Hello,

We fit out movement laboratories, and a children's hospital has asked us for a wheeled crawling trainer with a sensor suit. Infants of 5 to 9 months who are slow to crawl lie on it face down, hands and feet on the floor. When a baby pushes or tries to crawl, the trainer should answer with a short move or turn: 100 mm in about a second, with up to 12 kg aboard. We expect to need ten a year.

The chest support may be at most 120 mm above the floor. Hands and toes will be all round the machine, so whatever runs close to the floor may leave no more than 6 mm beneath it. The floor is bare, level vinyl. Leaving out whatever holds the cameras, keep it within 600 mm by 900 mm so that a therapist can kneel close. One person lifts it: 12 kg at most, suit included. It should run for an hour on a charge.

The researchers want to record the infant's push, the motion of upper and lower limbs, feet and trunk, and video from both sides and of the floor ahead, aimed by hand for each child. Their software runs on three single-board computers, 85 by 56 mm with M2.5 holes on 58 by 49 mm, which must go aboard. An adult must be able to stop the motion at once without losing the recording.

Any lead to the suit must let go below 15 N, and the end left on the suit must not fit the small-parts cylinder of EN 71-1. Whatever a child touches must wipe clean or come off for washing.

This is a middle-priced research instrument: cost counts, but after safety. I take it you have what such firms have: machining, casting, woodwork, moulding, sewing, welding, sheet metal, printing in plastics and electronics assembly, with platers and foam suppliers nearby.

Regards

**Design reasoning**

## What the infant asks of the machine

1. **Loads.** The infant weighs 118 N. With a machine of about 10.7 kg, 22.7 kg rolls. An eased move of 100 mm in a second peaks at 0.19 m/s and 0.58 m/s², which takes 13 N. I allow 11 N for rolling (5% of the weight). On 90 mm wheels that is 24 × 0.045 / 2 = 0.54 N·m per wheel, at 40 rpm.

## Where wheels and electronics can go

2. **Two driven wheels under the trunk, one ball castor 415 mm behind.** Driven wheels at the rear would swing the chest sideways in every turn, at over 0.2 m/s for 0.5 rad/s. Omnidirectional wheels add a sideways travel that nobody asked for, and rollers that can pinch. The price is balance. If the infant's weight lies 105 mm ahead of the axle, it tips with 118 × 0.105 = 12.4 N·m. I estimate at least 3.5 kg of electronics, shelf, post and castor, 400 mm behind, which hold with 13.7 N·m. If the infant lunges, an acetal skid under the nose lands first.

3. **Electronics over the legs, on one post.** A 12 kg child can measure 630 mm from chin to sole. A 270 mm box behind the feet would use up all 900 mm before there is room to kick. Instead, a padded shelf stands at 152 mm on a 100 × 40 × 2 mm aluminium tube, and the legs lie either side of it. The stop button stands almost over the post, so a blow on it hardly bends the shelf.

4. **The chassis lies between the wheels.** A deck over 90 mm wheels, with sensor, platform and pad board on it, would pass 120 mm before any foam. Mine adds up to 52 mm at the pad board's top: floor gap 2, keel 14, cross channel 3, sensor 19, platform 4, strap gap 4, board 6. That leaves 47 mm of foam at the chest end. The foam falls 7° to the tail, so the infant lies head up.

5. **Keel of 14 mm 6061 plate.** It is hollowed from below, but solid between sensor and spine. Beside the first screw of the spine it carries the rear overhang. Even 4.5 kg there gives 4.5 × 9.81 × 0.33 = 14.6 N·m on about 63 × 14 mm, or 7 MPa. A 40 × 20 × 2 mm tube stiffens it from there to the post.

## Feeling the push

6. **One six-axis force sensor is the only rigid link between chassis and platform**, so the infant's pushes pass through it. Reading motor current instead would hide small pushes in the friction of a 131:1 gearbox. An infant's whole weight at the pad's nose gives 118 × 0.245 = 29 N·m against a rating of 30. Two acetal stops therefore catch the platform's nose after 2 mm. Dowels in a hole and a slot locate the sensor.

## Driving without hurting hands

7. **Gearmotor: 12 V, 37 mm, 1 N·m rated, 76 rpm free.** It gives nearly twice the torque needed. A plain wheel straight on its 6 mm shaft would have its middle 17 mm from the gearbox's face, and the gearbox's own bearings would carry its load of up to 125 N. So the wheel has its own shaft in two 608 bearings. The hub is dished, which puts the wheel's middle 0.5 mm from the outer bearing's. At a peak of 2 N·m the key carries 500 N on about 0.9 × 6 mm, 93 MPa in the aluminium hub.

8. **Skirts.** Nylon fenders surround the drives 4 mm above the floor. The skid stands at 1.5 mm, the keel's rim at 2 and soft silicone guards at 5. Hands are pushed aside, not run over.

## Watching and recording

9. **Cameras.** Two padded arms rise from the wheel pods, and a third camera looks ahead from a notch in the pad. Each arm lifts from 20 to 80° on a friction clamp. It needs about 0.25 kg × 9.81 × 0.2 m = 0.5 N·m; I estimate that the clamp holds 2. Three thumb-screwed knuckles aim each arm camera.

10. **The suit is a sheath laid on the clothed infant.** A fitted garment would need many sizes; here elastic bands go round limb and sleeve together. Twelve wired inertial sensors cover arms, legs, feet and trunk. Wireless ones would put twelve cells on the infant. Ribbon folded in a Z pays out across elbows and knees.

11. **Power and stop.** A 14.8 V, 5 Ah pack holds 74 Wh, or 1.6 hours at 45 W. The button breaks the motor supply directly and through a relay, while the computers stay on. There is no brake; friction in the gearing stops the wheels.

## How ten a year are made

- Keel: routed plate. Skid, motor blocks and post blocks: milled.
- Channel, pod shells and battery door: laser-cut and bent. Platform, shelf plate, decks and walls: laser-cut.
- Housings, shafts, hubs and tyres: turned. Tubes: sawn or bent.
- Brackets, knuckles, cases and fenders: nylon powder printing, which needs no tools and allows hooks, latches and cable ways.
- Pad, covers and suit: cut and sewn. The pad's covers are vinyl, sewn shut over foam and plywood.
- Bought: gearmotors, bearings, castor, force sensor, cameras, computers, battery, stop button, converter, couplings.

## Leads

- Motor, sensor and camera leads run through a window in the channel, along the spine and up inside the post.
- Glands grip the camera leads at the chassis, and ties grip them in the cameras.
- Each suit lead parts at a magnetic coupling. The two differ in diameter and in number of poles, so they are hard to confuse.

## Order of assembly and service

1. Screw castor, skid, channel, force sensor and stops to the keel.
2. Build each drive aside. Its bearing housing floats until the motor's shaft has centred it, and is tightened last.
3. Add fenders, wheel boards, front camera and guards, then spine and post with the harness.
4. Close the pods; fit covers, brackets and arms.
5. Fit platform and pad, and thread the body straps between them.
6. Build the shelf and the electronics deck by deck; slide the battery in from the side.
7. Sew eleven empty sensor cases into the suit and glue one to its hub, then slide the boards in.

For service, memory cards change through the rear wall with tweezers, and the battery unplugs without tools.

## Check against the brief

- **Ten a year:** met; nothing needs a mould.
- **100 mm in a second with 12 kg:** met by calculation, 0.54 of 1 N·m; to be tested on the floor. The torque for a turn has still to be worked out.
- **Chest support 120 mm:** met; 100 mm, side bolsters 105 mm.
- **Floor gap 6 mm:** met, except at the tail's edge while a lunge lasts and, with tolerances, at the guards' ends. The skirts stand at 1.5 to 5 mm. At the guards' ends the soft blade's corner is rounded to 1 mm: 5 + 1 = 6; a radius of 6 mm would leave 11. Nothing is left for tolerances, so the blades must reach down to 4 mm: 4 + 1 = 5. With skid and keel at 5 mm, a lunge that lands the skid would lift the tail by about 10 mm, to 15. So the skid stands 1.5 mm above the floor and the keel's rim 2 mm: the tail then rises by 10 × 1.5 / 5 = 3 mm, to 5. There the need is still missed: the keel's lower edge is rounded to 1.5 mm, and 5 + 1.5 = 6.5. That radius must shrink to 0.5 mm: 5 + 0.5 = 5.5. The drag of skid and rim has to be tested.
- **600 × 900 mm:** met; about 520 × 775 mm.
- **12 kg:** met on paper. The pieces add up to about 10.7 kg, above my own budget of 9.3; to be weighed.
- **One hour:** met, 1.6 hours.
- **Push, motion and video; three computers:** met, except for the camera for the floor ahead. There the need is missed: it is fixed and can't be aimed. It needs a knuckle like the arms', but kept stiff by a lock nut: in the notch, a thumb screw could touch the pad. Its height, its stops short of pad and keel, and the loop of its lead have to be worked out.
- **Stop without losing data:** the circuit keeps the computers on; to be tested. That the motion ends at once isn't shown: against the 11 N of decision 1 alone, the machine coasts 22.7 × 0.19² / (2 × 11) = 0.04 m. The distance must be measured and, if too long, a relay added that shorts the motors.
- **Leads below 15 N:** couplings rated at 10 N; to be tested. The suit's ends are 71.5 mm long, and the cylinder's longest line is 65: met.
- **Cleaning:** met, except for the circuit boards within a child's reach, which the missing walls must close off. The covers also close over the lower edge of the post's padding, the front end of the spine's and the ends of the arms', where foam would otherwise lie open. Pod covers and body straps come off without tools; the suit's hub must be unscrewed before washing.
- **Cost:** not costed; parts and labour for ten must be priced before release.

Weak spots, which I accept only where no change is named:

- The balance in decision 2 may have only a tenth in hand. The skid stops the nose after 1.5 mm. Braking the whole mass, at least 0.1 m up, takes 22.7 × 0.58 × 0.1 = 1.3 N·m, all that is in hand. The castor's load must be weighed with 12 kg aboard, and mass moved back if the castor lifts in braking.
- The machine climbs no mat edge.
- Missed: the electronics box has no front wall and its porch no sides, so a child's hand can reach the boards. Walls with slots of at most 4 mm must close box, porch and the open sides under the lid. Their openings for plugs, leads and straps, and how they come off for service, have to be worked out; cooling has to be tested.
- The memory cards' windows in the rear wall are only 4 mm high, so the cards need tweezers; at 7 mm, the windows could take an infant's fingertip.
- I estimate that a 12 kg infant uses 1.3 to 1.5 of the 2 mm above the overload stops. Contact would bypass the sensor, so the gap left under that load must be measured.
- The shelf's rear corners lie behind the castor and must not be leant on. A printed sign, sewn on the rear of the shelf's cover, forbids it, though a careless lean can still tip the machine; castors under the corners would stand in the way of the infant's feet. This hazard stays open: the corners must be cut back, or a support found that clears the feet, and the load that tips the machine worked out.
- At rated torque in 45 °C air I expect the motor driver at about 125 °C, against a limit of 150.
- Sensor boards taken out for washing are small, and must be kept from children. They are 33 mm wide: the small-parts cylinder measures 31.7 mm across, and would take a board of 30.

The model that follows has neither the front camera's knuckle nor the electronics' missing walls nor the keel's smaller rounding nor the lower guards yet, and the shelf's corners are still unsupported. All five must be put right and tried before we release it.

design.py (build123d, millimetres) builds the pieces and their assembly, and ends with product, the parts list, where each made piece names the folder of its shop programs. Its other words: bodies: what moves as one, the first standing still; joins: how the copies of a body hold; joints: a tree, each at 0 in the pose drawn; flexible: thin and springy; stops: copies that meet at the end of a range; rolls: how it runs on the floor; cables: drawn only; order: each copy with the way it comes from, and how far; show: about six seconds of the product at work; along: threaded on before the wire is fixed; beside: lies by the product; carries: the load of its use; yearly: how many are made in a year; spec: the ratings, loads, sizes and flows of such a product; drives: what moves each axis; tools: tool points with their payload. Part 1 of 5:

FILE: design.py
"""4: a two-wheeled crawling trainer for infants, and its sensor suit. It faces -y; left is -x."""

import functools
import math

from build123d import *


# ---- Chassis
# Skid, keel and fenders leave no gap over 5 to the floor under their flat soles, even when a lunge lands the skid (the keel's rounded edge adds 1.5), so that a hand or a toe is pushed aside and not run over.
SOLE_Z, KEEL_Z, KEEL_TOP = 2, 11, 16  # the keel's sole; the seat in it for castor, skid and screw heads; its top
KEEL_T, KEEL_SEAT, KEEL_DECK, KEEL_RIM, POCKET_R, HEAD_POCKET = KEEL_TOP - SOLE_Z, KEEL_Z - SOLE_Z, 2.5, 3, 6, 11
EDGE_R = 1.5  # on the plates that a limb can touch
KEEL = [(70, -232, 10), (70, -168, 10), (35, -150, 15), (35, 70, 15), (25, 85, 15), (25, 305, 15), (55, 322, 10), (55, 385, 30), (38, 455, 28)]
CHANNEL_L, CHANNEL_W, CHANNEL_H, CHANNEL_T, CHANNEL_R = 408, 110, 20, 3, 3
CHANNEL_TOP = KEEL_TOP + CHANNEL_T
CHANNEL_WINDOW = (36, 44, 13)  # cable window in the rear bend: width, the y where it starts, height; the flange runs on above it
NOSE_LEAD = (39, 29)  # hole in the front flange: x, z
# A camera's lead is threaded from the box outward with its crimped contacts bare, and their housing goes on last. A gland grips it at the chassis, a tie in the camera.
CAMERA_CORD, GLAND_THREAD, GLAND_HOLE, GLAND_FLATS, GLAND_H, GLAND_NUT = 3, 8, 8.2, 11, 15, 4  # cable gland M8
TIE_W, TIE_T, TIE_LOOP = 2.5, 1, (3.5, 5)  # cable tie 2.5, and the room inside it for a lead and the bar that it is tied to
HARNESS_GROMMET, GROMMET_LIP = (22, 28, 31), 1.5  # bore, hole, flange
CHANNEL_SCREWS = [(x, y) for x in (-25, 25) for y in (-41, 41)]
SPINE_W, SPINE_H, SPINE_WALL, SPINE_FROM, SPINE_L = 40, 20, 2, 58, 271
SPINE_SCREWS, SPINE_ACCESS = (70, 105, 205, 305), 13
SPINE_PAD_FROM, SPINE_PAD_L = 150, 179  # from under the pad's tail to the post: it pads the knees, and sheds what runs off the pad
POST_Y, POST_W, POST_D, POST_WALL, POST_R = 350, 100, 40, 2, 4
POST_NOTCH = (36, 18)  # cables pass from the spine into the post
POST_BLOCK = (20, 35.6, 15)
POST_BLOCK_X, POST_BLOCK_PITCH = POST_W / 2 - POST_WALL - POST_BLOCK[0] / 2, 20
POST_SCREWS = [(x, POST_Y + y) for x in (-POST_BLOCK_X, POST_BLOCK_X) for y in (-POST_BLOCK_PITCH / 2, POST_BLOCK_PITCH / 2)]
POST_PAD_Z, POST_PAD_H, POST_FOAM_T = 42, 110, 5
CASTOR_Y, CASTOR_BALL, CASTOR_CUP, CASTOR_FLANGE, CASTOR_FLANGE_T, CASTOR_PCD = 415, 25, 44.5, 72, 2.8, 58  # ball castor 25
SKID_Y, SKID_W, SKID_L, SKID_T, SKID_R, SKID_EDGE, SKID_SCREW_X = -215, 156, 46, KEEL_Z - 1.5, 8, 2, 39  # its sole stands 1.5 above the floor
GUARD_X, GUARD_T = 79, 5
GUARD = [(-239, 5, 1), (-150, 5, 1), (-150, 30, 10), (-200, 52, 25), (-239, 40, 12)]
GUARD_SCREWS, NOSE_FOOT = [(59, -216), (59, -184)], 5.5
GUARD_BUTTONS, BUTTON_NECK, BUTTON_CAP = [(y, 26) for y in (-224, -202, -180)], 6, 9

# ---- Wheel drives, in a frame on the gearbox's face: z outward along the axle, y down
WHEEL_D, WHEEL_W, MOTOR_X = 90, 22, 184
AXLE_Z = WHEEL_D / 2
MOTOR_D, MOTOR_OFF, MOTOR_GEARS, MOTOR_CAN, MOTOR_CAN_L, MOTOR_ENCODER = 37, 7, 24, 34.5, 30.8, 13  # 37 mm spur gear motor
MOTOR_SHAFT, MOTOR_FLAT, MOTOR_SHAFT_L, MOTOR_FLAT_L, MOTOR_BOSS, MOTOR_BOSS_H, MOTOR_RING = 6, 5.5, 21, 12, 12, 6, 31
MOTOR_HOLES = [(MOTOR_RING / 2 * math.cos(math.radians(a)), MOTOR_RING / 2 * math.sin(math.radians(a)) - MOTOR_OFF) for a in (30, 150, 210, 330, 90, 270)]
BLOCK_W, BLOCK_UP, BLOCK_T, BLOCK_WALL, BLOCK_BORE, BLOCK_R = 66, 32, 20, 3.5, 46, 6
BLOCK_DOWN = AXLE_Z - CHANNEL_TOP
BLOCK_FEET = [(x, z) for x in (-27, 27) for z in (5.5, 14.5)]
FLANGE_D, FLANGE_T, FLANGE_PCD, SPIGOT_L, HOUSING_D, LIP_D, LIP_L = 66, 5, 56, 3, 32, 19, 2
FLANGE_HOLES = [(FLANGE_PCD / 2 * math.cos(math.radians(a)), FLANGE_PCD / 2 * math.sin(math.radians(a))) for a in (45, 135, 225, 315)]
BEARING_BORE, BEARING_D, BEARING_W, BEARING_SEAT = 8, 22, 7, 21.99  # sealed 608, in an M7 seat
CIRCLIP_GROOVE, CIRCLIP_SLOT = 23, 1.1  # DIN 472 22 x 1
SPACER_D, SPACER_BORE, SPACER_L = 12, 8.1, 4
BEARING_Z = (BLOCK_T + FLANGE_T, BLOCK_T + FLANGE_T + BEARING_W + SPACER_L)
HOUSING_END = BEARING_Z[1] + BEARING_W + LIP_L
HUB_Z = BEARING_Z[1] + BEARING_W + SPACER_L
HUB_D, HUB_DISH, HUB_WEB, HUB_BOSS, HUB_L, HUB_HOLE, HUB_PCD, HUB_HOLES = 76, 70, 4, 18, 10, 14, 46, 6
RIM_Z = HUB_Z + HUB_WEB - WHEEL_W
TYRE_BORE, TYRE_CROWN = 74, 3  # stretched onto the knurled rim
SOCKET_D, SOCKET_Z, SOCKET_L, SOCKET_DRILL, SHOULDER_D, SET_SCREW_Z = 18, 7, 15, 5.8, 11, 14  # the shaft's head is its coupling
SHAFT_END, JOURNAL, SHAFT_SEAT, SHAFT_TAP = HUB_Z + HUB_L - 0.5, 8.005, 7.98, 10  # k5 under the bearings, f7 in the hub
KEY_W, KEY_L, KEY_SEAT, KEY_Z, KEYWAY_TO = 2, 8, 1.2, HUB_Z + 4.5, 5  # DIN 6885 A 2 x 2 x 8
WHEEL_BOARD, WHEEL_BOARD_AT, WHEEL_BOARD_HOLES, WHEEL_BOARD_LIFT = (66, 30), (143, 35), (58, 23), 8
WHEEL_PLUGS = {"harness": (-27, 0), "motor": (21, 0)}
FENDER_X, FENDER_Y, FENDER_Z, FENDER_WALL, FENDER_EAR, FENDER_FLANGE = (35.5, 242.5), 57, 4, 2.5, 5, 3  # from the keel's flank to beyond the tyre
FENDER_WELL = (207.5, 238.5, 38.5)  # the tyre's opening: from x, to x, half its length
FENDER_SCREWS = [(x, y) for x in (60, 130, MOTOR_X + 12) for y in (-42, 42)]

# ---- Pods
POD_X, POD_HEM, POD_TOP, POD_W, POD_L, POD_LEAN, POD_COVER_T = 244, 11, 106, 142, 121, 10, 1.5
SHELL_T, SHELL_R, SHELL_FOOT, SHELL_INNER_FOOT = 2, 7.5, 18, 38  # the inner end stands 4 clear of the encoder's magnet
SHELL_SCREWS = [(x, 27) for x in (135, 185)]
POD_CABLE = (166, 0)  # the camera's lead goes down into the pod
COVER_PLAY, COVER_SLOT, COVER_SLIT = 0.5, 14, 1.5  # round the bracket's plinth, round the gland, and from there to the outer hem
COVER_PATCH, COVER_TAB, COVER_TAB_UP, TAPE_T = (20, 70), (44, 70), 45, 1  # hook and loop across that slit
SEAM, SEAM_GAP = 6, 0.2  # allowance of sewn seams, and the room between two layers of one piece of cloth

# ---- Camera arms
HINGE_X, HINGE_Z, PIN_D, PIN_WALL, PIN_L = 208, 139, 26.7, 2.9, 85  # 3/4 inch schedule 40 pipe
LUG_R, LUG_IN, LUG_T, LUG_BORE, BRACKET_W, BRACKET_T, PLINTH = 19, 21, 20, 27.2, 48, 6, (46, 30, 4)
BRACKET_SCREWS = [(x, y) for x in (-19, 19) for y in (-11, 11)]
KNUCKLE_R, KNUCKLE_W, KNUCKLE_BORE, KNUCKLE_EARS, KNUCKLE_PLAY = 20, 33, 27, 110, 0.25
PIN_CHAMFER, PIN_NOTCH, LUG_LIP = 1, (4, 3.5), 3  # the pin stops on a lip in the rear lug, and a rib there enters its notch
LIFT_MIN, LIFT_MAX, TOOTH, TAB, TAB_R = 20, 80, 8, 15, 26  # the arm's stops
ARM_D, ARM_WALL, ARM_FROM, ARM_ELBOW, ARM_END, ARM_BEND, ARM_R = 20, 1.5, 26, 100, 88, 40, 50
ARM_SOCKET_D, ARM_SOCKET_END, ARM_BORE = 28, 50, 20.2
SLEEVE_D, SLEEVE_T, SLEEVE_FROM, SLEEVE_END, SLEEVE_GAP = 76, 0.8, 24, 66, 0.4
ARM_FOAM_D, ARM_FOAM_FROM, ARM_FOAM_END = SLEEVE_D - 2 * SLEEVE_T, 52, 56
SLIT, EAR_T, EAR_L, EAR_W = 3, 5.5, 11, 14  # the slit lets a printed collar close on its pin or tube before the ears meet
MOUNT_AT, MOUNT_OUT, MOUNT_L, MOUNT_CAP, MOUNT_BACK = 80, 24, 20, 3, 20
FINGER_R, FINGER_T, FINGER_GAP, FINGER_ROOT, LINK_L = 7.5, 3, 3.2, 8, 33  # action-camera knuckle, M5
FORK_W = 3 * FINGER_T + 2 * FINGER_GAP
FINGER_SWING = round(180 - 2 * math.degrees(math.atan(FINGER_R / FINGER_ROOT)), 1)
CAMERA_W, CAMERA_H, CAMERA_D, CAMERA_WALL, CAMERA_UP = 30, 32, 28, 2, 33
CAMERA_BOARD, CAMERA_PITCH, CAMERA_BOARD_Y, LENS_D, LENS_TO = 25, 20, -2, 14, 18
CAMERA_SCREWS = [(-CAMERA_PITCH / 2, -CAMERA_PITCH / 2), (CAMERA_PITCH / 2, CAMERA_PITCH / 2)]
NOSE_CAMERA_Y, NOSE_CAMERA_FEET = -217, 22  # the third camera watches the floor ahead
# As set by hand, left and right: lift, twist of the tube, turn of the mount, and its three knuckles
ARM_POSES = [(32, -70, -35, -13, 53, -26), (22, -5, -70, -26, -2, -6)]

# ---- Platform and pad
SENSOR_D, SENSOR_H, SENSOR_PCD, SENSOR_TAP, DOWEL_D, DOWEL_L = 70, 19, 50, 8, 4, 8  # six-axis force-torque sensor
SENSOR_SCREWS = [(SENSOR_PCD / 2 * math.cos(math.radians(a)), SENSOR_PCD / 2 * math.sin(math.radians(a))) for a in (45, 135, 225, 315)]
SENSOR_DOWELS = [(-SENSOR_PCD / 2, 0), (SENSOR_PCD / 2, 0)]
DOWEL_DEEP, DOWEL_SLOT = 5.5, (6, 4.05)  # the dowels stand in the sensor; in each plate a reamed hole takes the first, and this slot, in line with it, the second
PLATFORM_Z, PLATFORM_T, PAD_BOARD_T, VINYL_T = CHANNEL_TOP + SENSOR_H, 4, 6, 1
PLATFORM_TOP = PLATFORM_Z + PLATFORM_T
PAD_SPACER, PAD_SPACER_D = 4, 8  # the body straps pass between platform and pad
PAD_Z, PAD_FOOT = PLATFORM_TOP + PAD_SPACER - VINYL_T, VINYL_T + PAD_BOARD_T
# The platform's nose springs down onto two stops just behind the skid within the sensor's rating of 30 N m; its tail lands on the spine
STOP_D, STOP_GAP, STOPS = 12, 2, [(-40, -180), (40, -180)]
NOSE_Y, NOTCH_Y, TAIL_Y, NOTCH_X, CHEST_X, HIP_X = -245, -165, 155, 20, 76, 98
BOLSTER_END, BOLSTER_END_R, BOLSTER_TOP, BOLSTER_R = 60, 21, 105, 20
TAIL_X, TAIL_R = HIP_X - BOLSTER_END_R, 35
PAD_NOSE = [(NOTCH_X, NOSE_Y, 24), (CHEST_X, NOSE_Y, 24)]
PAD_SIDE = [*PAD_NOSE, (CHEST_X, -125, 60), (HIP_X, -15, 60), (HIP_X, BOLSTER_END, BOLSTER_END_R)]
PAD = [(NOTCH_X, NOTCH_Y, 2), *PAD_SIDE, (TAIL_X, BOLSTER_END), (TAIL_X, TAIL_Y, TAIL_R)]
BOLSTER_INSIDE = [(50, BOLSTER_END, BOLSTER_END_R), (50, -10, 60), (NOTCH_X, -120, 60)]
BOLSTER = [*PAD_SIDE, *BOLSTER_INSIDE]
WEDGE = [(NOTCH_X, NOTCH_Y, 4), *BOLSTER_INSIDE[::-1], (TAIL_X, BOLSTER_END, 4), PAD[-1]]
TROUGH_TOP, TROUGH_TILT, TROUGH_R = 100, 7, 2  # the infant lies head up
PLATFORM_BACK = 8  # the platform's edge lies at least so far in under the pad
PAD_SCREWS = [(x, y) for x in (-55, 55) for y in (-138, 128)]
BODY_STRAP_T = 2
HIP_STRAP_Y, HIP_STRAP_W, HIP_STRAP = 68, 90, [(HIP_X + 1, 0, 3), (HIP_X + 1, 65, 40), (45, 99, 90)]
CHEST_STRAP_Y, CHEST_STRAP_W, CHEST_STRAP = -105, 40, [(85, 0, 3), (85, 94, 45), (36, 135, 70)]

# ---- Shelf and electronics stack
SHELF_W, SHELF_FRONT, SHELF_BACK, SHELF_Z, SHELF_CORNER, SHELF_R = 290, 220, 530, 152, 18, 6
SHELF_FOAM_T, SHELF_PLATE_T, SHELF_SIGN = 25, 4, (160, 20)
SHELF_PLATE_Z = SHELF_Z + VINYL_T + SHELF_FOAM_T
SHELF_TOP = SHELF_PLATE_Z + SHELF_PLATE_T + VINYL_T
POST_H = SHELF_PLATE_Z - KEEL_TOP
DECK_T, BASE_T, DECK_SPACER, BAY_H, PORCH_H, LOFT_H, BOARD_LIFT, PCB_T = 3, 2, 6, 60, 50, 15, 10, 1.6
BASE_Z = SHELF_PLATE_Z + SHELF_PLATE_T + DECK_SPACER
BASE_TOP = BASE_Z + BASE_T
MID_Z = BASE_TOP + BAY_H
LID_Z = MID_Z + DECK_T + LOFT_H
LID_TOP = LID_Z + DECK_T
STACK_W, STACK_FRONT, STACK_BACK, LID_FRONT = 260, 316, 518, 323
PORCH_X, PORCH_W, PORCH_FRONT, PORCH_BACK = 11, 202, 248, 311
RESET_HOLE = (-1, 295)
GRILLE_AT, GRILLE_SLOT, GRILLE_PITCH, GRILLE_SLOTS = (-35, 294), (36, 3), 6, 4  # over the control board; no slot is narrower than the sheet is thick
DECK_SCREWS = [(x, y) for x in (-84, 84) for y in (324, 497)]  # beside the lid's posts
CORNER_POSTS = [(x, y) for x in (-123, 123) for y in (330, 511)]
FRONT_POSTS = [(-10, 323), (10, 323)]
PORCH_POSTS = [(PORCH_X + x, y) for x in (-88, 88) for y in (259, 301)]
WEBBING_X, WEBBING_W, WEBBING_T = 105, 25, 1.2
BUCKLE_Y, BUCKLE, BUCKLE_BAR, BUCKLE_PITCH = 455, (31, 36, 7), (3, 4.2), 10  # its two bars: section, and how far apart
STRAP_SEWN, STRAP_TAIL, STRAP_LAP = 38, 100, 44  # sewn back round the buckle; left to pull on; of hook and loop round the pack
STOP_AT, STOP_HOLE, STOP_COLLAR, STOP_COLLAR_H, STOP_HEAD, STOP_WAIST, STOP_HEAD_H, STOP_RISE, STOP_TRAVEL, STOP_DEEP = (0, 362), 22.3, 29.5, 11, 35, 26, 22, 39, 5, 47  # 22 mm panel button
DISPLAY_AT, DISPLAY_WINDOW, DISPLAY_GLASS, DISPLAY_BOARD, DISPLAY_HOLES = (33, 440), (98, 58), (105, 67, 5), (121, 76), (113, 68)  # 4.3 inch
BATTERY_AT, BATTERY = (-122, 412), (34, 148, 50)
CRADLE_FLOOR, CRADLE_WALL, CRADLE_H, CRADLE_CHEEK, CRADLE_SCREWS, BATTERY_STRAP_W = 6, 2, 44, 25, (-55, 55), 20
CRADLE_PLAY, CRADLE_LIP = 0.8, 2  # the pack lifts over the lip and slides out sideways
DOOR_T, DOOR_BOSS, DOOR_SCREW_Z, DOOR_FLANGE = 2, 8.4, 30, 15  # a metal door guards the pack's flank and top
BATTERY_SOCKET_AT, BATTERY_SOCKET, BATTERY_PLUG_L = (501, 34), (6, 14), 16  # behind the door's end, so the pack is unplugged without tools
COMPUTERS, COMPUTER, COMPUTER_HOLES = [(x, 470) for x in (-62, -1, 60)], (56, 85), [(x, y) for x in (-24.5, 24.5) for y in (39, -19)]  # 85 x 56, holes on 58 x 49
# The strip from y = 382 to the computers' sockets is kept free, so that their plugs go in and come out
USB_SHELL, USB_GRIP, USB_PORTS = (12, 10, 4.5), (15.5, 20, 7.8), [(x, z) for x in (1, 19) for z in (5.4, 13.8)]  # USB type A
RJ45_SHELL, RJ45_GRIP, ETHERNET_PORT, PLUG_RELIEF = (11.7, 15, 8), (13.5, 16, 10), (-18, 8), 6
CARD, CARD_OUT, CARD_WINDOW = (11, 15, 0.8), 2.5, (18, 4)  # microSD, changed through the rear wall with tweezers; the window is too low for an infant's finger
NETWORK_AT, NETWORK, NETWORK_HOLES, NETWORK_LIFT = (-62, 345), (66, 50), (58, 42), 30  # its plugs lie above the computers'
POWER_AT, POWER_BOARD, POWER_HOLES = (68, 350), (100, 64), (92, 56)
POWER_PLUGS = {"battery": (-33, 25), "switch": (1, 25), "converter": (13, 25), "charger": (32, 26), "left": (-32, -27), "right": (-15, -27), "stop": (-27, 10), "control": (27, -27)}
MAIN_FUSE = (-15, 25)
FUSE_AT, FUSE_BOARD, FUSE_HOLES = (107, 420), (30, 72), [(0, -32), (0, 32)]  # shares out the 5 V
FUSE_PLUGS = {"converter": (0, 22), **{name: (-9, 11 - 9 * n) for n, name in enumerate(("computer 3", "computer 2", "computer 1", "network", "control"))}}
CONTROL_AT, CONTROL_BOARD, CONTROL_HOLES, CONTROL_LIFT = (PORCH_X, 282), (150, 54), (142, 46), 20
CONTROL_PLUGS = {"link": (-31, -18), "suit": (7, -21), "usb": (50, -19), "supply": (-55, 22), "sensor": (-11, 22), "power": (53, 22)}
LOFT_CABLE, LOFT_CABLE_D = (-34, 381), 18  # for the drive's lead
FUSE_WINDOW = (32, 28)  # over the main fuse
CONVERTER_AT, CONVERTER, CONVERTER_EARS = (60, 480), (46, 32, 18), 56
DRIVE_AT, DRIVE, DRIVE_HOLES = (-62, 445), (69.9, 100, 7), (61.7, 76.6)  # 2.5 inch drive, SFF-8201
FAN_AT, FAN, FAN_T, FAN_PITCH, FAN_BORE, FAN_HUB = (0, 491), 40, 10, 32, 37.4, 21
FAN_SLOT, FAN_SLOT_PITCH, FAN_SLOTS = 4, 6.4, 5  # too narrow for an infant's finger
REAR_WALL_Y, BATTERY_WALL_X, SWITCH_WALL_X = 513, -102, 124  # the box's walls stand in slots of the decks
REAR_WALL, BATTERY_WALL, SWITCH_WALL = (BATTERY_WALL_X, 119), (STACK_FRONT + 4, REAR_WALL_Y - 0.4), (334, 507)  # from, to
REAR_TABS, SIDE_TABS, TAB_L, TAB_PLAY = (-62, 60), (355, 445), 20, 0.4
VENT, VENT_PITCH, VENTS = (4, 30), 10, 17
LEAD_NOTCH, USB_LEAD_Y = (14, 18), 384
ROCKER_AT, ROCKER_CUT, JACK_AT, JACK_HOLE = (469, 26), (19.2, 13), (494, 26), 12.2  # main switch and charging socket

# The infant is not inside it. The garment is the electronics' sheath: it is buttoned shut over the hub and laid on the clothed infant's back,
# each sleeve and leg lies along the outside of its limb, and a band goes round limb and sleeve together.
# For washing, sleeves and legs peel open along their undersides, the boards slide out of their cases, and the hub is unscrewed.
SUIT_AT = (700, 60)
CLOTH_T, ELASTIC_T, SUIT_RISE = 0.8, 1, 22
LIMB_LAP, LIMB_TAPE = 24, (20, 150)  # the overlap of that opening, and the hook and loop tapes in it
SUIT_Z = ELASTIC_T
SLEEVE_TOP, SLEEVE_ANGLE, SUIT_SLEEVE = (122, 185), 29, (42, 39, 158)  # between its folds: width at the top, at the cuff; length
LEG_TOP, LEG_ANGLE, SUIT_LEG = (56, -78), 12, (78, 42, 202)
COLLAR = (68, 280)
FLANK = [(82, 158), (93, -62)]
PLACKET = [(7, -88), (8, -66, 20), (28, -28, 60), (47, 22, 60), (45, 75, 60), (27, 192, 60), (23, 256, 6), (42, 258, 20)]
PRESS_STUDS, PLACKET_W, BINDING_W = [(34, 247), (39, 197), (45, 145), (54, 92), (56, 41), (50, -8), (32, -42), (19, -70)], 21, 9
PLEAT, PLEAT_RISE = (64, 85), 4.5  # each front lies pushed aside in a pleat of 56 of cloth; drawn out, the two rows of studs meet on the centre line
LEG_BAND, ARM_BAND, WRIST_BAND, FOOT_BAND, HOOK_L = (90, 50, 70), (76, 50, 55), (52, 25, 35), (30, 30, 24), 25  # between its folds, along the limb, overlap
BANDS_ON_SLEEVE, BANDS_ON_LEG = {"upper arm": (14, 29), "wrist": (0, 131)}, {"thigh": (6, 32), "ankle": (12, 166)}  # outward, and down the limb
FOOT_SENSOR, FOOT_ANGLE, NECK_SENSOR = (186, -128), -18, (0, 222)
SHOULDER_TAB = (69, 268, 50)  # x and y of its inner end, and its turn
LINING, POCKET = (60, 135, 180), (40, 44)
IMU_BOARD, IMU_PLUG, IMU_CASE, IMU_BRIDGE, IMU_BOARD_Z = (33, 45), 17, (37.5, 16.4), 19, 3.4  # the boards are too wide for the small parts cylinder, 31.7 across
IMU_FLOOR, IMU_WALL, IMU_LEDGE, IMU_PLAY, IMU_BARB = 1.2, 1.8, 1, 0.25, 0.8
IMU_PLUG_Z = IMU_BOARD_Z + PCB_T + 9.8
SUIT_HUB_AT, SUIT_HUB, SUIT_HUB_HOLES, CARRIER_T, CARRIER_BOSS = (0, 56), (88, 104), (80, 96), 1.5, 4.5
HUB_SENSOR, HUB_ROOM = (0, 30), 3
SUIT_HUB_PLUGS = {"arm": (30, 36), "left leg": (-30, 36), "back": (-34, -8), "right leg": (-2, -24), "link": (24, -26), "supply": (37, 6)}
HUB_WINDOWS = {"arm": (22, 10.5), "left leg": (22, 10.5), "back": (10.5, 22), "right leg": (22, 10.5), "link": (18, 21), "supply": (10, 12)}
RIBBON_WAYS, RIBBON_PITCH = 10, 1.27
RIBBON_FOLD, RIBBON_LAYERS = 37, (17.4, 9.2, 1)  # across elbow and knee it lies in a Z, which pays out 90: the fold's length, and its heights
LINK_MOUTH, LINK_Z, LINK_RELIEF = 9.1, 7, 14  # the data lead's socket: its mouth and axis; the boot's tail
# Each of the suit's two leads is clipped to the robot and parts at a magnetic coupling, under 10 N from any side. The suit lies unplugged.
SUIT_LEAD, LINK_COUPLING, SUPPLY_COUPLING, COUPLING_L = 3.5, 14, 12, 30
SUIT_PLUG_L = 70  # the suit's halves hold magnets and can be taken off with their leads: they are too long for the small parts cylinder of EN 71-1
LINK_TAIL, SUPPLY_TAIL = (-9, -300), (5, -272)  # where the suit's own leads end
LEAD_CLIPS, CLIP_T, CLIP_W, CLIP_REACH = [(14, 236, -125), (-130, 234, 90)], 1.2, 9.5, 9  # P-clips on the shelf: the screw's x and y, and the way to the loop
TIE_BRIDGE_Y, TIE_BRIDGE_LEAN, TIE_BRIDGE_SIZE = -36, 30, (TIE_LOOP[0], 9, 3)  # a bridge for a tie on the hinge's front lug: its y, its lean, its size

# ---- Fasteners
CLEAR = {2.5: 2.9, 3: 3.4, 4: 4.5, 5: 5.5}  # ISO 273 medium
PITCH = {2.5: 0.45, 3: 0.5, 4: 0.7, 5: 0.8}
BUTTON_HEAD = {2.5: (4.7, 1.4), 3: (5.7, 1.65), 4: (7.6, 2.2), 5: (9.5, 2.75)}  # ISO 7380
PAN_HEAD = {2.2: (4.2, 1.8), 2.9: (5.5, 2.4), 3.5: (6.6, 2.9)}
NUT = {3: (5.5, 2.4), 4: (7, 3.2), 5: (8, 4.7)}  # ISO 4032
LOCK_NUT_H = {3: 4, 4: 5}  # ISO 10511
CLINCH_HOLE, PAD_NUT_HOLE, PAD_NUT_L = 5.4, 6, 5

UP = (Align.CENTER, Align.CENTER, Align.MIN)
DOWN = (Align.CENTER, Align.CENTER, Align.MAX)
AHEAD, BEHIND = (Align.CENTER, Align.MIN, Align.CENTER), (Align.CENTER, Align.MAX, Align.CENTER)


# ---- Outlines. A corner is (x, y) or (x, y, radius).
def mirrored(points):
    return [(-p[0], *p[1:]) for p in points]


def both_sides(half):
    return [*half, *mirrored(half)[::-1]]


def rectangle(x0, x1, y0, y1, r=0):
    return [(x0, y0, r), (x1, y0, r), (x1, y1, r), (x0, y1, r)]


def grid(pitch, at=(0, 0)):
    return [(at[0] + x * pitch[0] / 2, at[1] + y * pitch[1] / 2) for x in (-1, 1) for y in (-1, 1)]


def polar(r, angle):
    return r * math.cos(math.radians(angle)), r * math.sin(math.radians(angle))


def corners(points, closed=True):
    """Each corner as (point, way in, way out, turn in radians to the left, radius)."""
    flat, out = [Vector(p[0], p[1]) for p in points], []
    for k, p in enumerate(flat):
        come, go = (p - flat[k - 1]).normalized(), (flat[(k + 1) % len(flat)] - p).normalized()
        if not closed and k in (0, len(flat) - 1):
            come = go = go if k == 0 else come
        out.append((p, come, go, math.atan2(come.cross(go).Z, come.dot(go)), points[k][2] if len(points[k]) > 2 else 0))
    return out


def inset(points, by, closed=True):
    """The same line, moved to its left: inward, if it runs anticlockwise."""
    out = []
    for p, come, go, turn, r in corners(points, closed):
        q = p + Vector(0, 0, 1).cross(come + go).normalized() * (by / math.cos(turn / 2))
        out.append((q.X, q.Y, r - math.copysign(1, turn) * by if r else 0))
    return out


def outline(points):
    with BuildSketch(mode=Mode.PRIVATE) as sketch:
        with BuildLine():
            cuts = [(p - come * (r * math.tan(abs(turn) / 2)), p + go * (r * math.tan(abs(turn) / 2)), come) for p, come, go, turn, r in corners(points)]
            for (start, end, come), (following, _, _) in zip(cuts, cuts[1:] + cuts[:1]):
                if (end - start).length > 1e-6:
                    TangentArc(start, end, tangent=come)
                if (following - end).length > 1e-6:
                    Line(end, following)
        make_face()
    return sketch.sketch


def band(middle, t):
    """The section of a strip that is bent along this middle line."""
    return outline(inset(middle, t / 2, closed=False) + inset(middle, -t / 2, closed=False)[::-1])


def loop(points, gap=0.4):
    """A closed line, opened in the middle of its first side: where the ends of a wrap meet."""
    a, b = Vector(points[0][:2]), Vector(points[1][:2])
    middle, step = (a + b) / 2, (b - a).normalized() * (gap / 2)
    return [tuple(middle + step)[:2], *points[1:], points[0], tuple(middle - step)[:2]]


def bore(spots, d, plane=Plane.XY, depth=None):
    """Holes in the piece that is being built: right through, or so deep below the plane."""
    with Locations(*[plane.location * Pos(x, y) for x, y in spots]):
        Cylinder(d / 2, depth or 1200, align=DOWN if depth else Align.CENTER, mode=Mode.SUBTRACT)


def turned(profile):
    """The half section (radius, z) of a round piece."""
    return Plane.XZ * outline(profile)


def dowel_seats(t):
    """A hole that locates the force sensor and a slot that clocks it, in the plate that is being built."""
    bore(SENSOR_DOWELS[:1], DOWEL_D)
    with BuildSketch(mode=Mode.PRIVATE) as slot:
        with Locations(SENSOR_DOWELS[1]):
            SlotOverall(*DOWEL_SLOT)
    extrude(slot.sketch, t, mode=Mode.SUBTRACT)


# ---- Chassis
CASTOR_SCREWS = [(x, CASTOR_Y + y) for x, y in (polar(CASTOR_PCD / 2, a) for a in (90, 210, 330))]
SKID_SCREWS, NOSE_SCREWS = both_sides([(SKID_SCREW_X, SKID_Y)]), both_sides([*GUARD_SCREWS, (NOSE_CAMERA_FEET, NOSE_CAMERA_Y)])
KEEL_M4 = SKID_SCREWS + NOSE_SCREWS
KEEL_M5 = [*CHANNEL_SCREWS, *CASTOR_SCREWS, *[(0, y) for y in SPINE_SCREWS]]
SKID_REBATE = rectangle(-SKID_W / 2, SKID_W / 2, SKID_Y - SKID_L / 2, SKID_Y + SKID_L / 2 + 0.5)
KEEL_INSIDE = inset(both_sides(KEEL), KEEL_RIM)
KEEL_SEATS = [both_sides([(KEEL_INSIDE[0][0], SKID_REBATE[2][1] + KEEL_RIM, POCKET_R), KEEL_INSIDE[1], (34, -153, POCKET_R)]),
              both_sides([(KEEL_INSIDE[6][0], 326, POCKET_R), *KEEL_INSIDE[7:9]])]
KEEL_POCKETS = [rectangle(-half, half, y0, y1, POCKET_R) for half, y0, y1 in ((32, -150, -48), (10, -42, 28), (22, 113, 197), (22, 213, 297))]


def make_keel():
    """Hollowed from below, so that its rim is the skirt round castor and screw heads. It stays solid from the sensor to the spine, where it carries the infant's pitch moment."""
    with BuildPart() as keel:
        extrude(outline(both_sides(KEEL)), KEEL_T)
        fillet(keel.edges().filter_by(Plane.XY), EDGE_R)
        for seat in (SKID_REBATE, *KEEL_SEATS):
            extrude(outline(seat), KEEL_SEAT, mode=Mode.SUBTRACT)
        for pocket in KEEL_POCKETS:
            extrude(outline(pocket), KEEL_T - KEEL_DECK, mode=Mode.SUBTRACT)
        bore([(0, CASTOR_Y)], CASTOR_CUP + 1)
        bore(SENSOR_SCREWS, HEAD_POCKET, Plane.XY.offset(KEEL_SEAT), KEEL_SEAT)
        bore(SENSOR_SCREWS, CLEAR[5])
        bore(POST_SCREWS + STOPS, CLEAR[4])
        bore(KEEL_M4, 4)
        bore(KEEL_M5, 5)
    return keel.part


CHANNEL = both_sides([((CHANNEL_W - CHANNEL_T) / 2, CHANNEL_T / 2, CHANNEL_R + CHANNEL_T / 2), ((CHANNEL_W - CHANNEL_T) / 2, CHANNEL_H)][::-1])
BLOCK_SCREWS = [(side * (MOTOR_X + z), x) for side in (-1, 1) for x, z in BLOCK_FEET]
WHEEL_BOARD_POSTS = [p for side in (-1, 1) for p in grid(WHEEL_BOARD_HOLES, (side * WHEEL_BOARD_AT[0], WHEEL_BOARD_AT[1]))]
CHANNEL_HOLES = {CLEAR[5]: SENSOR_SCREWS + CHANNEL_SCREWS, CLEAR[4]: BLOCK_SCREWS, CLEAR[2.5]: WHEEL_BOARD_POSTS}


def make_cross_channel():
    with BuildPart() as channel:
        extrude(Plane.YZ * band(CHANNEL, CHANNEL_T), CHANNEL_L / 2, both=True)
        wide, start, high = CHANNEL_WINDOW
        extrude(outline(rectangle(-wide / 2, wide / 2, start, CHANNEL_W, 3)), 2 * CHANNEL_T, mode=Mode.SUBTRACT)
        extrude(Plane.XZ.offset(-CHANNEL_W / 2) * outline(rectangle(-wide / 2, wide / 2, 0, high, 3)), CHANNEL_T, mode=Mode.SUBTRACT)
        for d, spots in CHANNEL_HOLES.items():
            bore(spots, d, Plane.XY.offset(CHANNEL_T), CHANNEL_T)
        dowel_seats(CHANNEL_T)
        bore(both_sides(FENDER_SCREWS), 3)
        bore([(x, z - KEEL_TOP) for x, z in both_sides(SHELL_SCREWS)], 3, Plane.XZ)
        bore([(NOSE_LEAD[0], NOSE_LEAD[1] - KEEL_TOP)], GLAND_HOLE, Plane.XZ.offset(CHANNEL_W / 2), CHANNEL_T)
    return channel.part


def make_spine():
    with BuildPart() as spine:
        with BuildSketch(Plane.XZ):
            RectangleRounded(SPINE_W, SPINE_H, SPINE_WALL)
            Rectangle(SPINE_W - 2 * SPINE_WALL, SPINE_H - 2 * SPINE_WALL, mode=Mode.SUBTRACT)
        extrude(amount=-SPINE_L)
        spots = [(0, y - SPINE_FROM) for y in SPINE_SCREWS]
        bore(spots, CLEAR[5])
        bore(spots, SPINE_ACCESS, Plane.XY.offset(SPINE_H / 2), SPINE_H / 2)
    return spine.part


def spine_wrap(out):
    """The middle line of a layer that lies so far out from the spine, over its top and down to the keel."""
    return both_sides([(SPINE_W / 2 + out, 0), (SPINE_W / 2 + out, SPINE_H + out, SPINE_WALL + out)])


SPINE_FOAM, SPINE_COVER = spine_wrap(POST_FOAM_T / 2), spine_wrap(POST_FOAM_T + VINYL_T / 2)


def make_spine_foam():
    with BuildPart() as foam:
        extrude(Plane.XZ * band(SPINE_FOAM, POST_FOAM_T), (SPINE_PAD_L - VINYL_T) / 2, both=True)
    return foam.part


def make_spine_cover():
    with BuildPart() as cover:
        extrude(Plane.XZ * band(SPINE_COVER, VINYL_T), SPINE_PAD_L / 2, both=True)
        extrude(Plane.XZ.offset(SPINE_PAD_L / 2) * band(SPINE_FOAM, POST_FOAM_T), -VINYL_T)  # closes the foam's front end
    return cover.part


POST_SIDE_SCREWS = (POST_BLOCK[2] / 2, POST_H - POST_BLOCK[2] / 2)


def make_post():
    with BuildPart() as post:
        with BuildSketch():
            RectangleRounded(POST_W, POST_D, POST_R)
            RectangleRounded(POST_W - 2 * POST_WALL, POST_D - 2 * POST_WALL, POST_R - POST_WALL, mode=Mode.SUBTRACT)
        extrude(amount=POST_H)
        extrude(Plane.XZ * outline(rectangle(-POST_NOTCH[0] / 2, POST_NOTCH[0] / 2, -POST_NOTCH[1], POST_NOTCH[1], 6)), POST_D, mode=Mode.SUBTRACT)
        bore([(0, z) for z in POST_SIDE_SCREWS], CLEAR[4], Plane.YZ)
    return post.part


POST_BLOCK_OUTLINE = rectangle(-POST_BLOCK[0] / 2, POST_BLOCK[0] / 2, -POST_BLOCK[1] / 2, POST_BLOCK[1] / 2, 3)


def make_post_block():
    with BuildPart() as block:
        extrude(outline(POST_BLOCK_OUTLINE), POST_BLOCK[2])
        bore([(0, -POST_BLOCK_PITCH / 2), (0, POST_BLOCK_PITCH / 2)], 4)
        bore([(0, POST_BLOCK[2] / 2)], 4, Plane.YZ)
    return block.part


def post_wrap(out):
    """The middle line of a layer that lies so far out from the post, with its seam at the back."""
    w, d, r = POST_W / 2 + out, POST_D / 2 + out, POST_R + out
    return loop([(w, d, r), (-w, d, r), (-w, -d, r), (w, -d, r)])


POST_FOAM, POST_COVER = post_wrap(POST_FOAM_T / 2), post_wrap(POST_FOAM_T + VINYL_T / 2)


def make_post_foam():
    with BuildPart() as foam:
        extrude(band(POST_FOAM, POST_FOAM_T), POST_PAD_H - VINYL_T)
    return foam.part


def make_post_cover():
    with BuildPart() as cover:
        extrude(band(POST_COVER, VINYL_T), POST_PAD_H)
        extrude(band(POST_FOAM, POST_FOAM_T), VINYL_T)  # turned in under the foam
    return cover.part


SKID_BORE, SKID_SEAT = 9, 3
SKID, SKID_HOLES = rectangle(-SKID_W / 2, SKID_W / 2, -SKID_L / 2, SKID_L / 2, SKID_R), both_sides([(SKID_SCREW_X, 0)])


def make_skid():
    """A lip under the whole nose, sole up. It leads, and lands first; its rounded edge rides over a seam in the floor"""
    with BuildPart() as skid:
        extrude(outline(SKID), SKID_T)
        fillet(skid.edges().group_by(Axis.Z)[-1], SKID_EDGE)
        bore(SKID_HOLES, CLEAR[4])
        bore(SKID_HOLES, SKID_BORE, Plane.XY.offset(SKID_T), SKID_T - SKID_SEAT)
    return skid.part


def make_guard():
    """A soft blade that closes the gap between pad and floor beside the chin, and bends away from a finger."""
    with BuildPart() as guard:
        extrude(outline(GUARD), GUARD_T)
        bore(GUARD_BUTTONS, BUTTON_NECK)
    return guard.part


def make_right_guard_holder():
    """The guard is stretched over its three buttons."""
    with BuildPart() as holder:
        extrude(Plane.XY.offset(KEEL_TOP) * outline(rectangle(50, GUARD_X, -233, -172, 1.5)), NOSE_FOOT)
        extrude(Plane.YZ.offset(GUARD_X) * outline(rectangle(-233, -172, KEEL_TOP, 32, 2)), -4)
        curl = [(GUARD_X, KEEL_Z + 0.5), (GUARD_X, 21), (70, 21, 2), (70, 30, 3), (62, 30, 3), (62, KEEL_Z + 0.5, 9)]
        extrude(Plane.XZ.offset(232.5) * outline(curl), 5)  # hook round the keel's nose
        button = turned([(0, 0), (BUTTON_NECK / 2, 0), (BUTTON_NECK / 2, GUARD_T), (BUTTON_CAP / 2, GUARD_T), (BUTTON_CAP / 2, GUARD_T + 2, 1.5), (0, GUARD_T + 2)])
        with Locations(*[Plane.YZ.offset(GUARD_X).location * Pos(y, z) for y, z in GUARD_BUTTONS]):
            add(revolve(button, Axis.Z, mode=Mode.PRIVATE))
        bore(GUARD_SCREWS, CLEAR[4])
    return holder.part


def make_left_guard_holder():
    return mirror(make_right_guard_holder(), about=Plane.YZ)


# ---- Wheel drive
BLOCK = [(-BLOCK_W / 2, -BLOCK_UP, BLOCK_R), (BLOCK_W / 2, -BLOCK_UP, BLOCK_R), (BLOCK_W / 2, BLOCK_DOWN, 1), (-BLOCK_W / 2, BLOCK_DOWN, 1)]
BLOCK_ACCESS, BLOCK_TAP, LEAD_IN = 6, 12, 0.5


def make_motor_block():
    with BuildPart() as block:
        extrude(outline(BLOCK), BLOCK_T)
        r = BLOCK_BORE / 2
        revolve(turned([(0, BLOCK_WALL), (r, BLOCK_WALL), (r, BLOCK_T - LEAD_IN), (r + LEAD_IN, BLOCK_T), (0, BLOCK_T)]), Axis.Z, mode=Mode.SUBTRACT)
        bore([(0, 0)], MOTOR_BOSS)  # H7: it centres the motor on the wheel's shaft
        bore(MOTOR_HOLES[:4], CLEAR[3])
        bore(FLANGE_HOLES, 4, Plane.XY.offset(BLOCK_T), BLOCK_TAP)
        bore([(-x, z) for x, z in BLOCK_FEET], 4, Plane((0, BLOCK_DOWN, 0), (-1, 0, 0), (0, 1, 0)), BLOCK_TAP)
        bore([(0, SET_SCREW_Z)], BLOCK_ACCESS, Plane.XZ.offset(BLOCK_UP), BLOCK_UP / 2)  # a key reaches the coupling's set screw
    return block.part


SPIGOT_D = BLOCK_BORE - 0.4  # the motor's shaft centres the spindle: the housing floats, and is tightened while the motor turns slowly


def make_bearing_housing():
    start, back, seat = BLOCK_T - SPIGOT_L, BLOCK_T + FLANGE_T, BEARING_SEAT / 2
    with BuildPart() as housing:
        revolve(turned([(seat + LEAD_IN, start), (SPIGOT_D / 2 - LEAD_IN, start), (SPIGOT_D / 2, start + LEAD_IN), (SPIGOT_D / 2, BLOCK_T), (FLANGE_D / 2, BLOCK_T),
                        (FLANGE_D / 2, back), (HOUSING_D / 2, back, 1), (HOUSING_D / 2, HOUSING_END - LEAD_IN), (HOUSING_D / 2 - LEAD_IN, HOUSING_END),
                        (LIP_D / 2, HOUSING_END), (LIP_D / 2, HOUSING_END - LIP_L), (seat, HOUSING_END - LIP_L), (seat, start + LEAD_IN)]), Axis.Z)
        with Locations((0, 0, BEARING_Z[0])):
            Cylinder(CIRCLIP_GROOVE / 2, CIRCLIP_SLOT, align=DOWN, mode=Mode.SUBTRACT)
        bore(FLANGE_HOLES, CLEAR[4])
    return housing.part


SOCKET_END = SOCKET_Z + SOCKET_L


def make_wheel_shaft():
    with BuildPart() as shaft:
        revolve(turned([(0, SOCKET_END + 1), (SOCKET_DRILL / 2, SOCKET_END + 1), (SOCKET_DRILL / 2, SOCKET_END), (MOTOR_SHAFT / 2, SOCKET_END), (MOTOR_SHAFT / 2, SOCKET_Z + LEAD_IN),
                        (MOTOR_SHAFT / 2 + LEAD_IN, SOCKET_Z), (SOCKET_D / 2 - LEAD_IN, SOCKET_Z), (SOCKET_D / 2, SOCKET_Z + LEAD_IN), (SOCKET_D / 2, SOCKET_END), (SHOULDER_D / 2, SOCKET_END),
                        (SHOULDER_D / 2, BEARING_Z[0]), (JOURNAL / 2, BEARING_Z[0]), (JOURNAL / 2, HUB_Z - 2), (SHAFT_SEAT / 2, HUB_Z - 1),
                        (SHAFT_SEAT / 2, SHAFT_END - LEAD_IN), (SHAFT_SEAT / 2 - LEAD_IN, SHAFT_END), (0, SHAFT_END)]), Axis.Z)
        bore([(0, 0)], 3, Plane.XY.offset(SHAFT_END), SHAFT_TAP)
        bore([(0, SET_SCREW_Z)], 4, Plane.XZ.offset(SOCKET_D / 2), SOCKET_D / 2)
        with BuildSketch(Plane.YZ.offset(BEARING_BORE / 2)):
            with Locations((0, KEY_Z)):
                SlotOverall(KEY_L, KEY_W, rotation=90)
        extrude(amount=-KEY_SEAT, mode=Mode.SUBTRACT)
    return shaft.part


def make_bearing_spacer():
    with BuildPart() as spacer:
        Cylinder(SPACER_D / 2, SPACER_L, align=UP)
        bore([(0, 0)], SPACER_BORE)
    return spacer.part


HUB_SPOTS = [polar(HUB_PCD / 2, 30 + 360 / HUB_HOLES * k) for k in range(HUB_HOLES)]

def make_wheel_hub():
    web, end = HUB_Z + HUB_WEB, HUB_Z + HUB_L
    with BuildPart() as hub:
        revolve(turned([(BEARING_BORE / 2, HUB_Z), (HUB_DISH / 2, HUB_Z, 1), (HUB_DISH / 2, RIM_Z), (HUB_D / 2 - LEAD_IN, RIM_Z), (HUB_D / 2, RIM_Z + LEAD_IN), (HUB_D / 2, web - 1), (HUB_D / 2 - 1, web),
                        (HUB_BOSS / 2, web, 1), (HUB_BOSS / 2, end - LEAD_IN), (HUB_BOSS / 2 - LEAD_IN, end), (BEARING_BORE / 2, end)]), Axis.Z)
        bore(HUB_SPOTS, HUB_HOLE)
        extrude(outline(rectangle(0, KEYWAY_TO, -KEY_W / 2, KEY_W / 2)), end, mode=Mode.SUBTRACT)
    return hub.part


def make_tyre():
    with BuildPart() as tyre:
        with BuildSketch(Plane.XZ):
            with BuildLine():
                edge = WHEEL_D / 2 - TYRE_CROWN
                Polyline((edge, 0), (TYRE_BORE / 2, 0), (TYRE_BORE / 2, WHEEL_W), (edge, WHEEL_W))
                ThreePointArc((edge, WHEEL_W), (WHEEL_D / 2, WHEEL_W / 2), (edge, 0))
            make_face()
        revolve(axis=Axis.Z)
    return tyre.part


def make_fender():
    """A skirt before and behind the channel and round the tyre, from the keel outward. Its flange closes the pod from below: the only way in is the 4 under its wall"""
    (x0, x1), top, inside = FENDER_X, SHELL_FOOT - 0.5, FENDER_Y - FENDER_WALL
    plan = [(x0, -FENDER_Y), (x1, -FENDER_Y, 6), (x1, FENDER_Y, 6), (x0, FENDER_Y)]
    with BuildPart() as fender:
        extrude(Plane.XY.offset(FENDER_Z) * band(inset(plan, FENDER_WALL / 2, closed=False), FENDER_WALL), top - FENDER_Z)
        extrude(Plane.XY.offset(top) * outline([(CHANNEL_L / 2 + 0.5, -FENDER_Y), *plan[1:3], (CHANNEL_L / 2 + 0.5, FENDER_Y)]), -FENDER_FLANGE)
        with Locations(*[((x0 + FENDER_WELL[0]) / 2, side * (inside - 2), KEEL_TOP) for side in (-1, 1)]):
            Box(FENDER_WELL[0] - x0, 5, FENDER_WALL, align=DOWN)  # ledges under the channel's bends
        with BuildSketch(Plane.XY.offset(KEEL_TOP)):
            with Locations(*[(x, y + math.copysign(3, y)) for x, y in FENDER_SCREWS]):
                RectangleRounded(14, 20, 3)
        extrude(amount=-FENDER_EAR)
        extrude(outline(rectangle(*FENDER_WELL[:2], -FENDER_WELL[2], FENDER_WELL[2], 3.5)), SHELL_FOOT, mode=Mode.SUBTRACT)
        bore([(0, AXLE_Z)], FLANGE_D + 2, Plane.YZ.offset(MOTOR_X + BLOCK_T + FLANGE_T), FLANGE_T)  # clears the bearing housing
        bore(FENDER_SCREWS, CLEAR[3])
    return fender.part


# ---- Pod. It leans outward, and the cover's hem is square to that lean.
LEAN_SIN, LEAN_COS, LEAN_TAN = (f(math.radians(POD_LEAN)) for f in (math.sin, math.cos, math.tan))
POD_FRAME = Location((POD_X, 0, POD_HEM), (0, POD_LEAN, 0))
POD_HOLES = [(HINGE_X + x, y) for x, y in BRACKET_SCREWS]
SHELL_TOP = POD_TOP - POD_COVER_T


def pod_side(depth, z):
    """The x, at height z, of a face that lies so far inside the pod's outer end."""
    return POD_X + (z - POD_HEM) * LEAN_TAN - depth / LEAN_COS


SHELL_MID = SHELL_TOP - SHELL_T / 2
SHELL_ENDS = [(pod_side(depth, z), z, r) for depth, z, r in (
    (POD_COVER_T + SHELL_T / 2, SHELL_FOOT, 0), (POD_COVER_T + SHELL_T / 2, SHELL_MID, SHELL_R - SHELL_T / 2),
    (POD_W - POD_COVER_T - SHELL_T / 2, SHELL_MID, SHELL_R - SHELL_T / 2), (POD_W - POD_COVER_T - SHELL_T / 2, SHELL_INNER_FOOT, 0))]
SHELL_WALLS = both_sides([((CHANNEL_W + SHELL_T) / 2, SHELL_FOOT), ((CHANNEL_W + SHELL_T) / 2, SHELL_MID, SHELL_R - SHELL_T / 2)])
SHELL_FLAT_Y = CHANNEL_W / 2 + SHELL_T - SHELL_R - 2
SHELL_FLAT_X = (pod_side(POD_W - POD_COVER_T, SHELL_TOP) + 9, pod_side(POD_COVER_T, SHELL_TOP) - 11)
SHELL_WALL = [(pod_side(POD_W - 7, SHELL_FOOT), SHELL_FOOT), (pod_side(7, SHELL_FOOT), SHELL_FOOT), (SHELL_FLAT_X[1], SHELL_TOP - 2 * SHELL_R), (SHELL_FLAT_X[1], SHELL_TOP),
              (SHELL_FLAT_X[0], SHELL_TOP), (SHELL_FLAT_X[0], SHELL_TOP - 2 * SHELL_R)]


def make_pod_shell():
    with BuildPart() as shell:
        extrude(Plane.YZ * band(SHELL_WALLS, SHELL_T), 2 * POD_X)
        extrude(Plane.XZ * outline(SHELL_WALL), POD_L, both=True, mode=Mode.INTERSECT)
        extrude(Plane.XZ * band(SHELL_ENDS, SHELL_T), SHELL_FLAT_Y, both=True)
        top = Plane.XY.offset(SHELL_TOP)
        bore(POD_HOLES, CLINCH_HOLE, top, SHELL_T)
        bore([POD_CABLE], GLAND_HOLE, top, SHELL_T)
        bore(SHELL_SCREWS, CLEAR[3], Plane.XZ)
    return shell.part


class BoxCover:
    """One cross-shaped cut of cloth t thick, folded down on four sides and sewn at the corners, where the ends' allowances turn in behind the sides.
    ends: the middle line in x and z, from the hem at +x over the top to the other hem; half: from the middle to a side's outer face."""

    def __init__(self, ends, half, t):
        self.t, self.r = t, 1.5 * t
        self.ends = [ends[0], (*ends[1], self.r), (*ends[2], self.r), ends[3]]
        self.top, self.flap_y = ends[1][1], half - 1.5 * t - SEAM_GAP
        self.end_half = self.flap_y - self.r
        self.sides = both_sides([(half - t / 2, min(ends[0][1], ends[3][1]) - t), (half - t / 2, self.top, self.r)])
        bends = corners(self.ends, closed=False)[1:3]
        cuts = [self.r * math.tan(abs(turn) / 2) for _, _, _, turn, _ in bends]
        self.flat_x = (ends[1][0] - cuts[0], ends[2][0] + cuts[1])
        self.rises = [bends[0][1], -bends[1][2]]
        self.hems, neck = [Vector(ends[0]), Vector(ends[3])], self.top - self.r - t
        self.seams = [(neck - hem.Y) / rise.Y - t for hem, rise in zip(self.hems, self.rises)]
        shoulders = [tuple(hem + rise * (long + t))[:2] for hem, rise, long in zip(self.hems, self.rises, self.seams)]
        self.side = [ends[3], ends[0], shoulders[0], (self.flat_x[0], neck), (self.flat_x[0], self.top + t), (self.flat_x[1], self.top + t), (self.flat_x[1], neck), shoulders[1]]

    def build(self, *holes, opening=None):
        with BuildPart() as cover:
            extrude(Plane.YZ * band(self.sides, self.t), 600, both=True)
            extrude(Plane.XZ * outline(self.side), 600, both=True, mode=Mode.INTERSECT)
            extrude(Plane.XZ * band(self.ends, self.t), self.end_half, both=True)
            for inward, hem, rise, long in zip((1, -1), self.hems, self.rises, self.seams):
                section = both_sides([(self.flap_y, inward * (self.r + SEAM)), (self.flap_y, 0, self.r)])
                extrude(Plane((hem.X, 0, hem.Y), (0, 1, 0), (rise.X, 0, rise.Y)) * band(section, self.t), long, dir=(rise.X, 0, rise.Y))
            for spots, d in holes:
                bore(spots, d, Plane.XY.offset(self.top + self.t), 2 * self.t)
            if opening:
                extrude(opening, self.top + self.t, mode=Mode.SUBTRACT)
        return cover.part


def pod_hem(depth):
    return POD_X - depth * LEAN_COS, POD_HEM + depth * LEAN_SIN


COVER_MID, COVER_DEPTHS = POD_TOP - POD_COVER_T / 2, (POD_COVER_T / 2, POD_W - POD_COVER_T / 2)
POD_COVER = BoxCover([pod_hem(COVER_DEPTHS[0]), *[(pod_side(depth, COVER_MID), COVER_MID) for depth in COVER_DEPTHS], pod_hem(COVER_DEPTHS[1])], POD_L / 2, POD_COVER_T)


def cover_opening():
    with BuildSketch(mode=Mode.PRIVATE) as opening:
        with Locations((HINGE_X, 0)):
            RectangleRounded(PLINTH[0] + 2 * COVER_PLAY, PLINTH[1] + 2 * COVER_PLAY, PLINTH[2] + COVER_PLAY)
            Rectangle(2 * POD_W, COVER_SLIT, align=(Align.MIN, Align.CENTER))
        SlotCenterPoint((HINGE_X - PLINTH[0] / 2, 0), POD_CABLE, COVER_SLOT)
    return opening.sketch


def make_pod_cover():
    """Wiped clean in place. For washing, its tab is peeled off; the slit then lets it out from under the bracket and past the lead, with no tool."""
    return POD_COVER.build(opening=cover_opening())


def tape(size):
    with BuildPart() as cut:
        with BuildSketch():
            RectangleRounded(*size, 3)
        extrude(amount=TAPE_T)
    return cut.part


def make_cover_patch():
    return tape(COVER_PATCH)


def make_cover_tab():
    return tape(COVER_TAB)


# ---- Camera arm
HINGE_RISE = HINGE_Z - POD_TOP
PIN_SCREW_Y, PIN_HOLE, PIN_PILOT = LUG_IN + 8, 3.8, 2.7  # a screw through the rear lug keeps the pin in
PIN_SEAT_Y, SADDLE_Y, SADDLE_DROP = LUG_IN + LUG_T - LUG_LIP, KNUCKLE_W / 2 + KNUCKLE_PLAY, 4
TIE_BRIDGE = Rot(0, TIE_BRIDGE_LEAN, 0) * Pos(0, TIE_BRIDGE_Y, LUG_R + TIE_T + 0.5)


def sector(r0, r1, a0, a1):
    return Plane.XZ * outline([polar(r0, a0), polar(r1, a0), polar(r1, a1), polar(r0, a1)])


def make_hinge_bracket():
    with BuildPart() as bracket:
        extrude(Plane.XY.offset(-HINGE_RISE) * outline(rectangle(-BRACKET_W / 2, BRACKET_W / 2, -LUG_IN - LUG_T, LUG_IN + LUG_T, 4)), BRACKET_T)
        with BuildSketch(Plane.XY.offset(-HINGE_RISE)):
            RectangleRounded(*PLINTH)
        extrude(amount=-POD_COVER_T)  # the plinth reaches through the cover and stands on the shell
        with BuildSketch(Plane.XZ.offset(LUG_IN), Plane.XZ.offset(-LUG_IN - LUG_T)):
            Circle(LUG_R)
            Rectangle(2 * LUG_R, HINGE_RISE, align=(Align.CENTER, Align.MAX))
        extrude(amount=LUG_T)
        with Locations(TIE_BRIDGE * Pos(0, 0, TIE_LOOP[1] - SUIT_LEAD)):
            Box(*TIE_BRIDGE_SIZE[:2], TIE_BRIDGE_SIZE[2] + 1, align=DOWN)
        with Locations(TIE_BRIDGE):
            Box(LUG_R, TIE_W + 1, TIE_T + 0.5, align=DOWN, mode=Mode.SUBTRACT)
        extrude(sector(KNUCKLE_R + 1, HINGE_RISE - 1, -90 - TOOTH, -90 + TOOTH), KNUCKLE_W / 2, both=True)  # the knuckle's tabs stop on this tooth
        with Locations(*[(0, side * (LUG_IN + SADDLE_Y) / 2, -SADDLE_DROP) for side in (-1, 1)]):
            Box(2 * LUG_R, LUG_IN - SADDLE_Y, HINGE_RISE - SADDLE_DROP, align=DOWN)  # cheeks under the pin locate the knuckle between them
        r, lip = LUG_BORE / 2, PIN_D / 2 - PIN_WALL
        lead_in = lambda y: [(r + PIN_CHAMFER, y), (r, y + PIN_CHAMFER)]
        seat = [(0, -LUG_IN - LUG_T), *lead_in(-LUG_IN - LUG_T), (r, SADDLE_Y), *lead_in(SADDLE_Y), (r, LUG_IN), *lead_in(LUG_IN), (r, PIN_SEAT_Y), (lip, PIN_SEAT_Y), (lip, LUG_IN + LUG_T), (0, LUG_IN + LUG_T)]
        revolve(outline(seat), Axis.Y, mode=Mode.SUBTRACT)
        half, tip = PIN_NOTCH[0] / 2 - 0.2, PIN_SEAT_Y - PIN_NOTCH[1] + 0.5
        rib = [(LUG_IN + LUG_T, -half), (LUG_IN + LUG_T, half), (tip + 0.8, half), (tip, half - 0.8), (tip, 0.8 - half), (tip + 0.8, -half)]
        extrude(Plane.YZ * outline(rib), r + 1, both=True)
        bore(BRACKET_SCREWS, CLEAR[4])
        bore([(0, PIN_SCREW_Y)], PIN_HOLE, Plane.XY.offset(LUG_R), LUG_R)
        bore([(0, PIN_SCREW_Y)], PIN_PILOT, Plane.XY, LUG_R + 5)
        bore([(0, PIN_SCREW_Y)], 7.5, Plane.XY.offset(LUG_R), 1.5)
    return bracket.part


def make_hinge_pin():
    """It stands on its notched end."""
    r, inside, c = PIN_D / 2, PIN_D / 2 - PIN_WALL, PIN_CHAMFER
    with BuildPart() as pin:
        revolve(turned([(inside, 0), (r - c, 0), (r, c), (r, PIN_L - c), (r - c, PIN_L), (inside, PIN_L)]), Axis.Z)
        Box(PIN_D + 2, *PIN_NOTCH, align=UP, mode=Mode.SUBTRACT)
        bore([(0, PIN_SEAT_Y - PIN_SCREW_Y)], PIN_HOLE, Plane.XZ)
    return pin.part
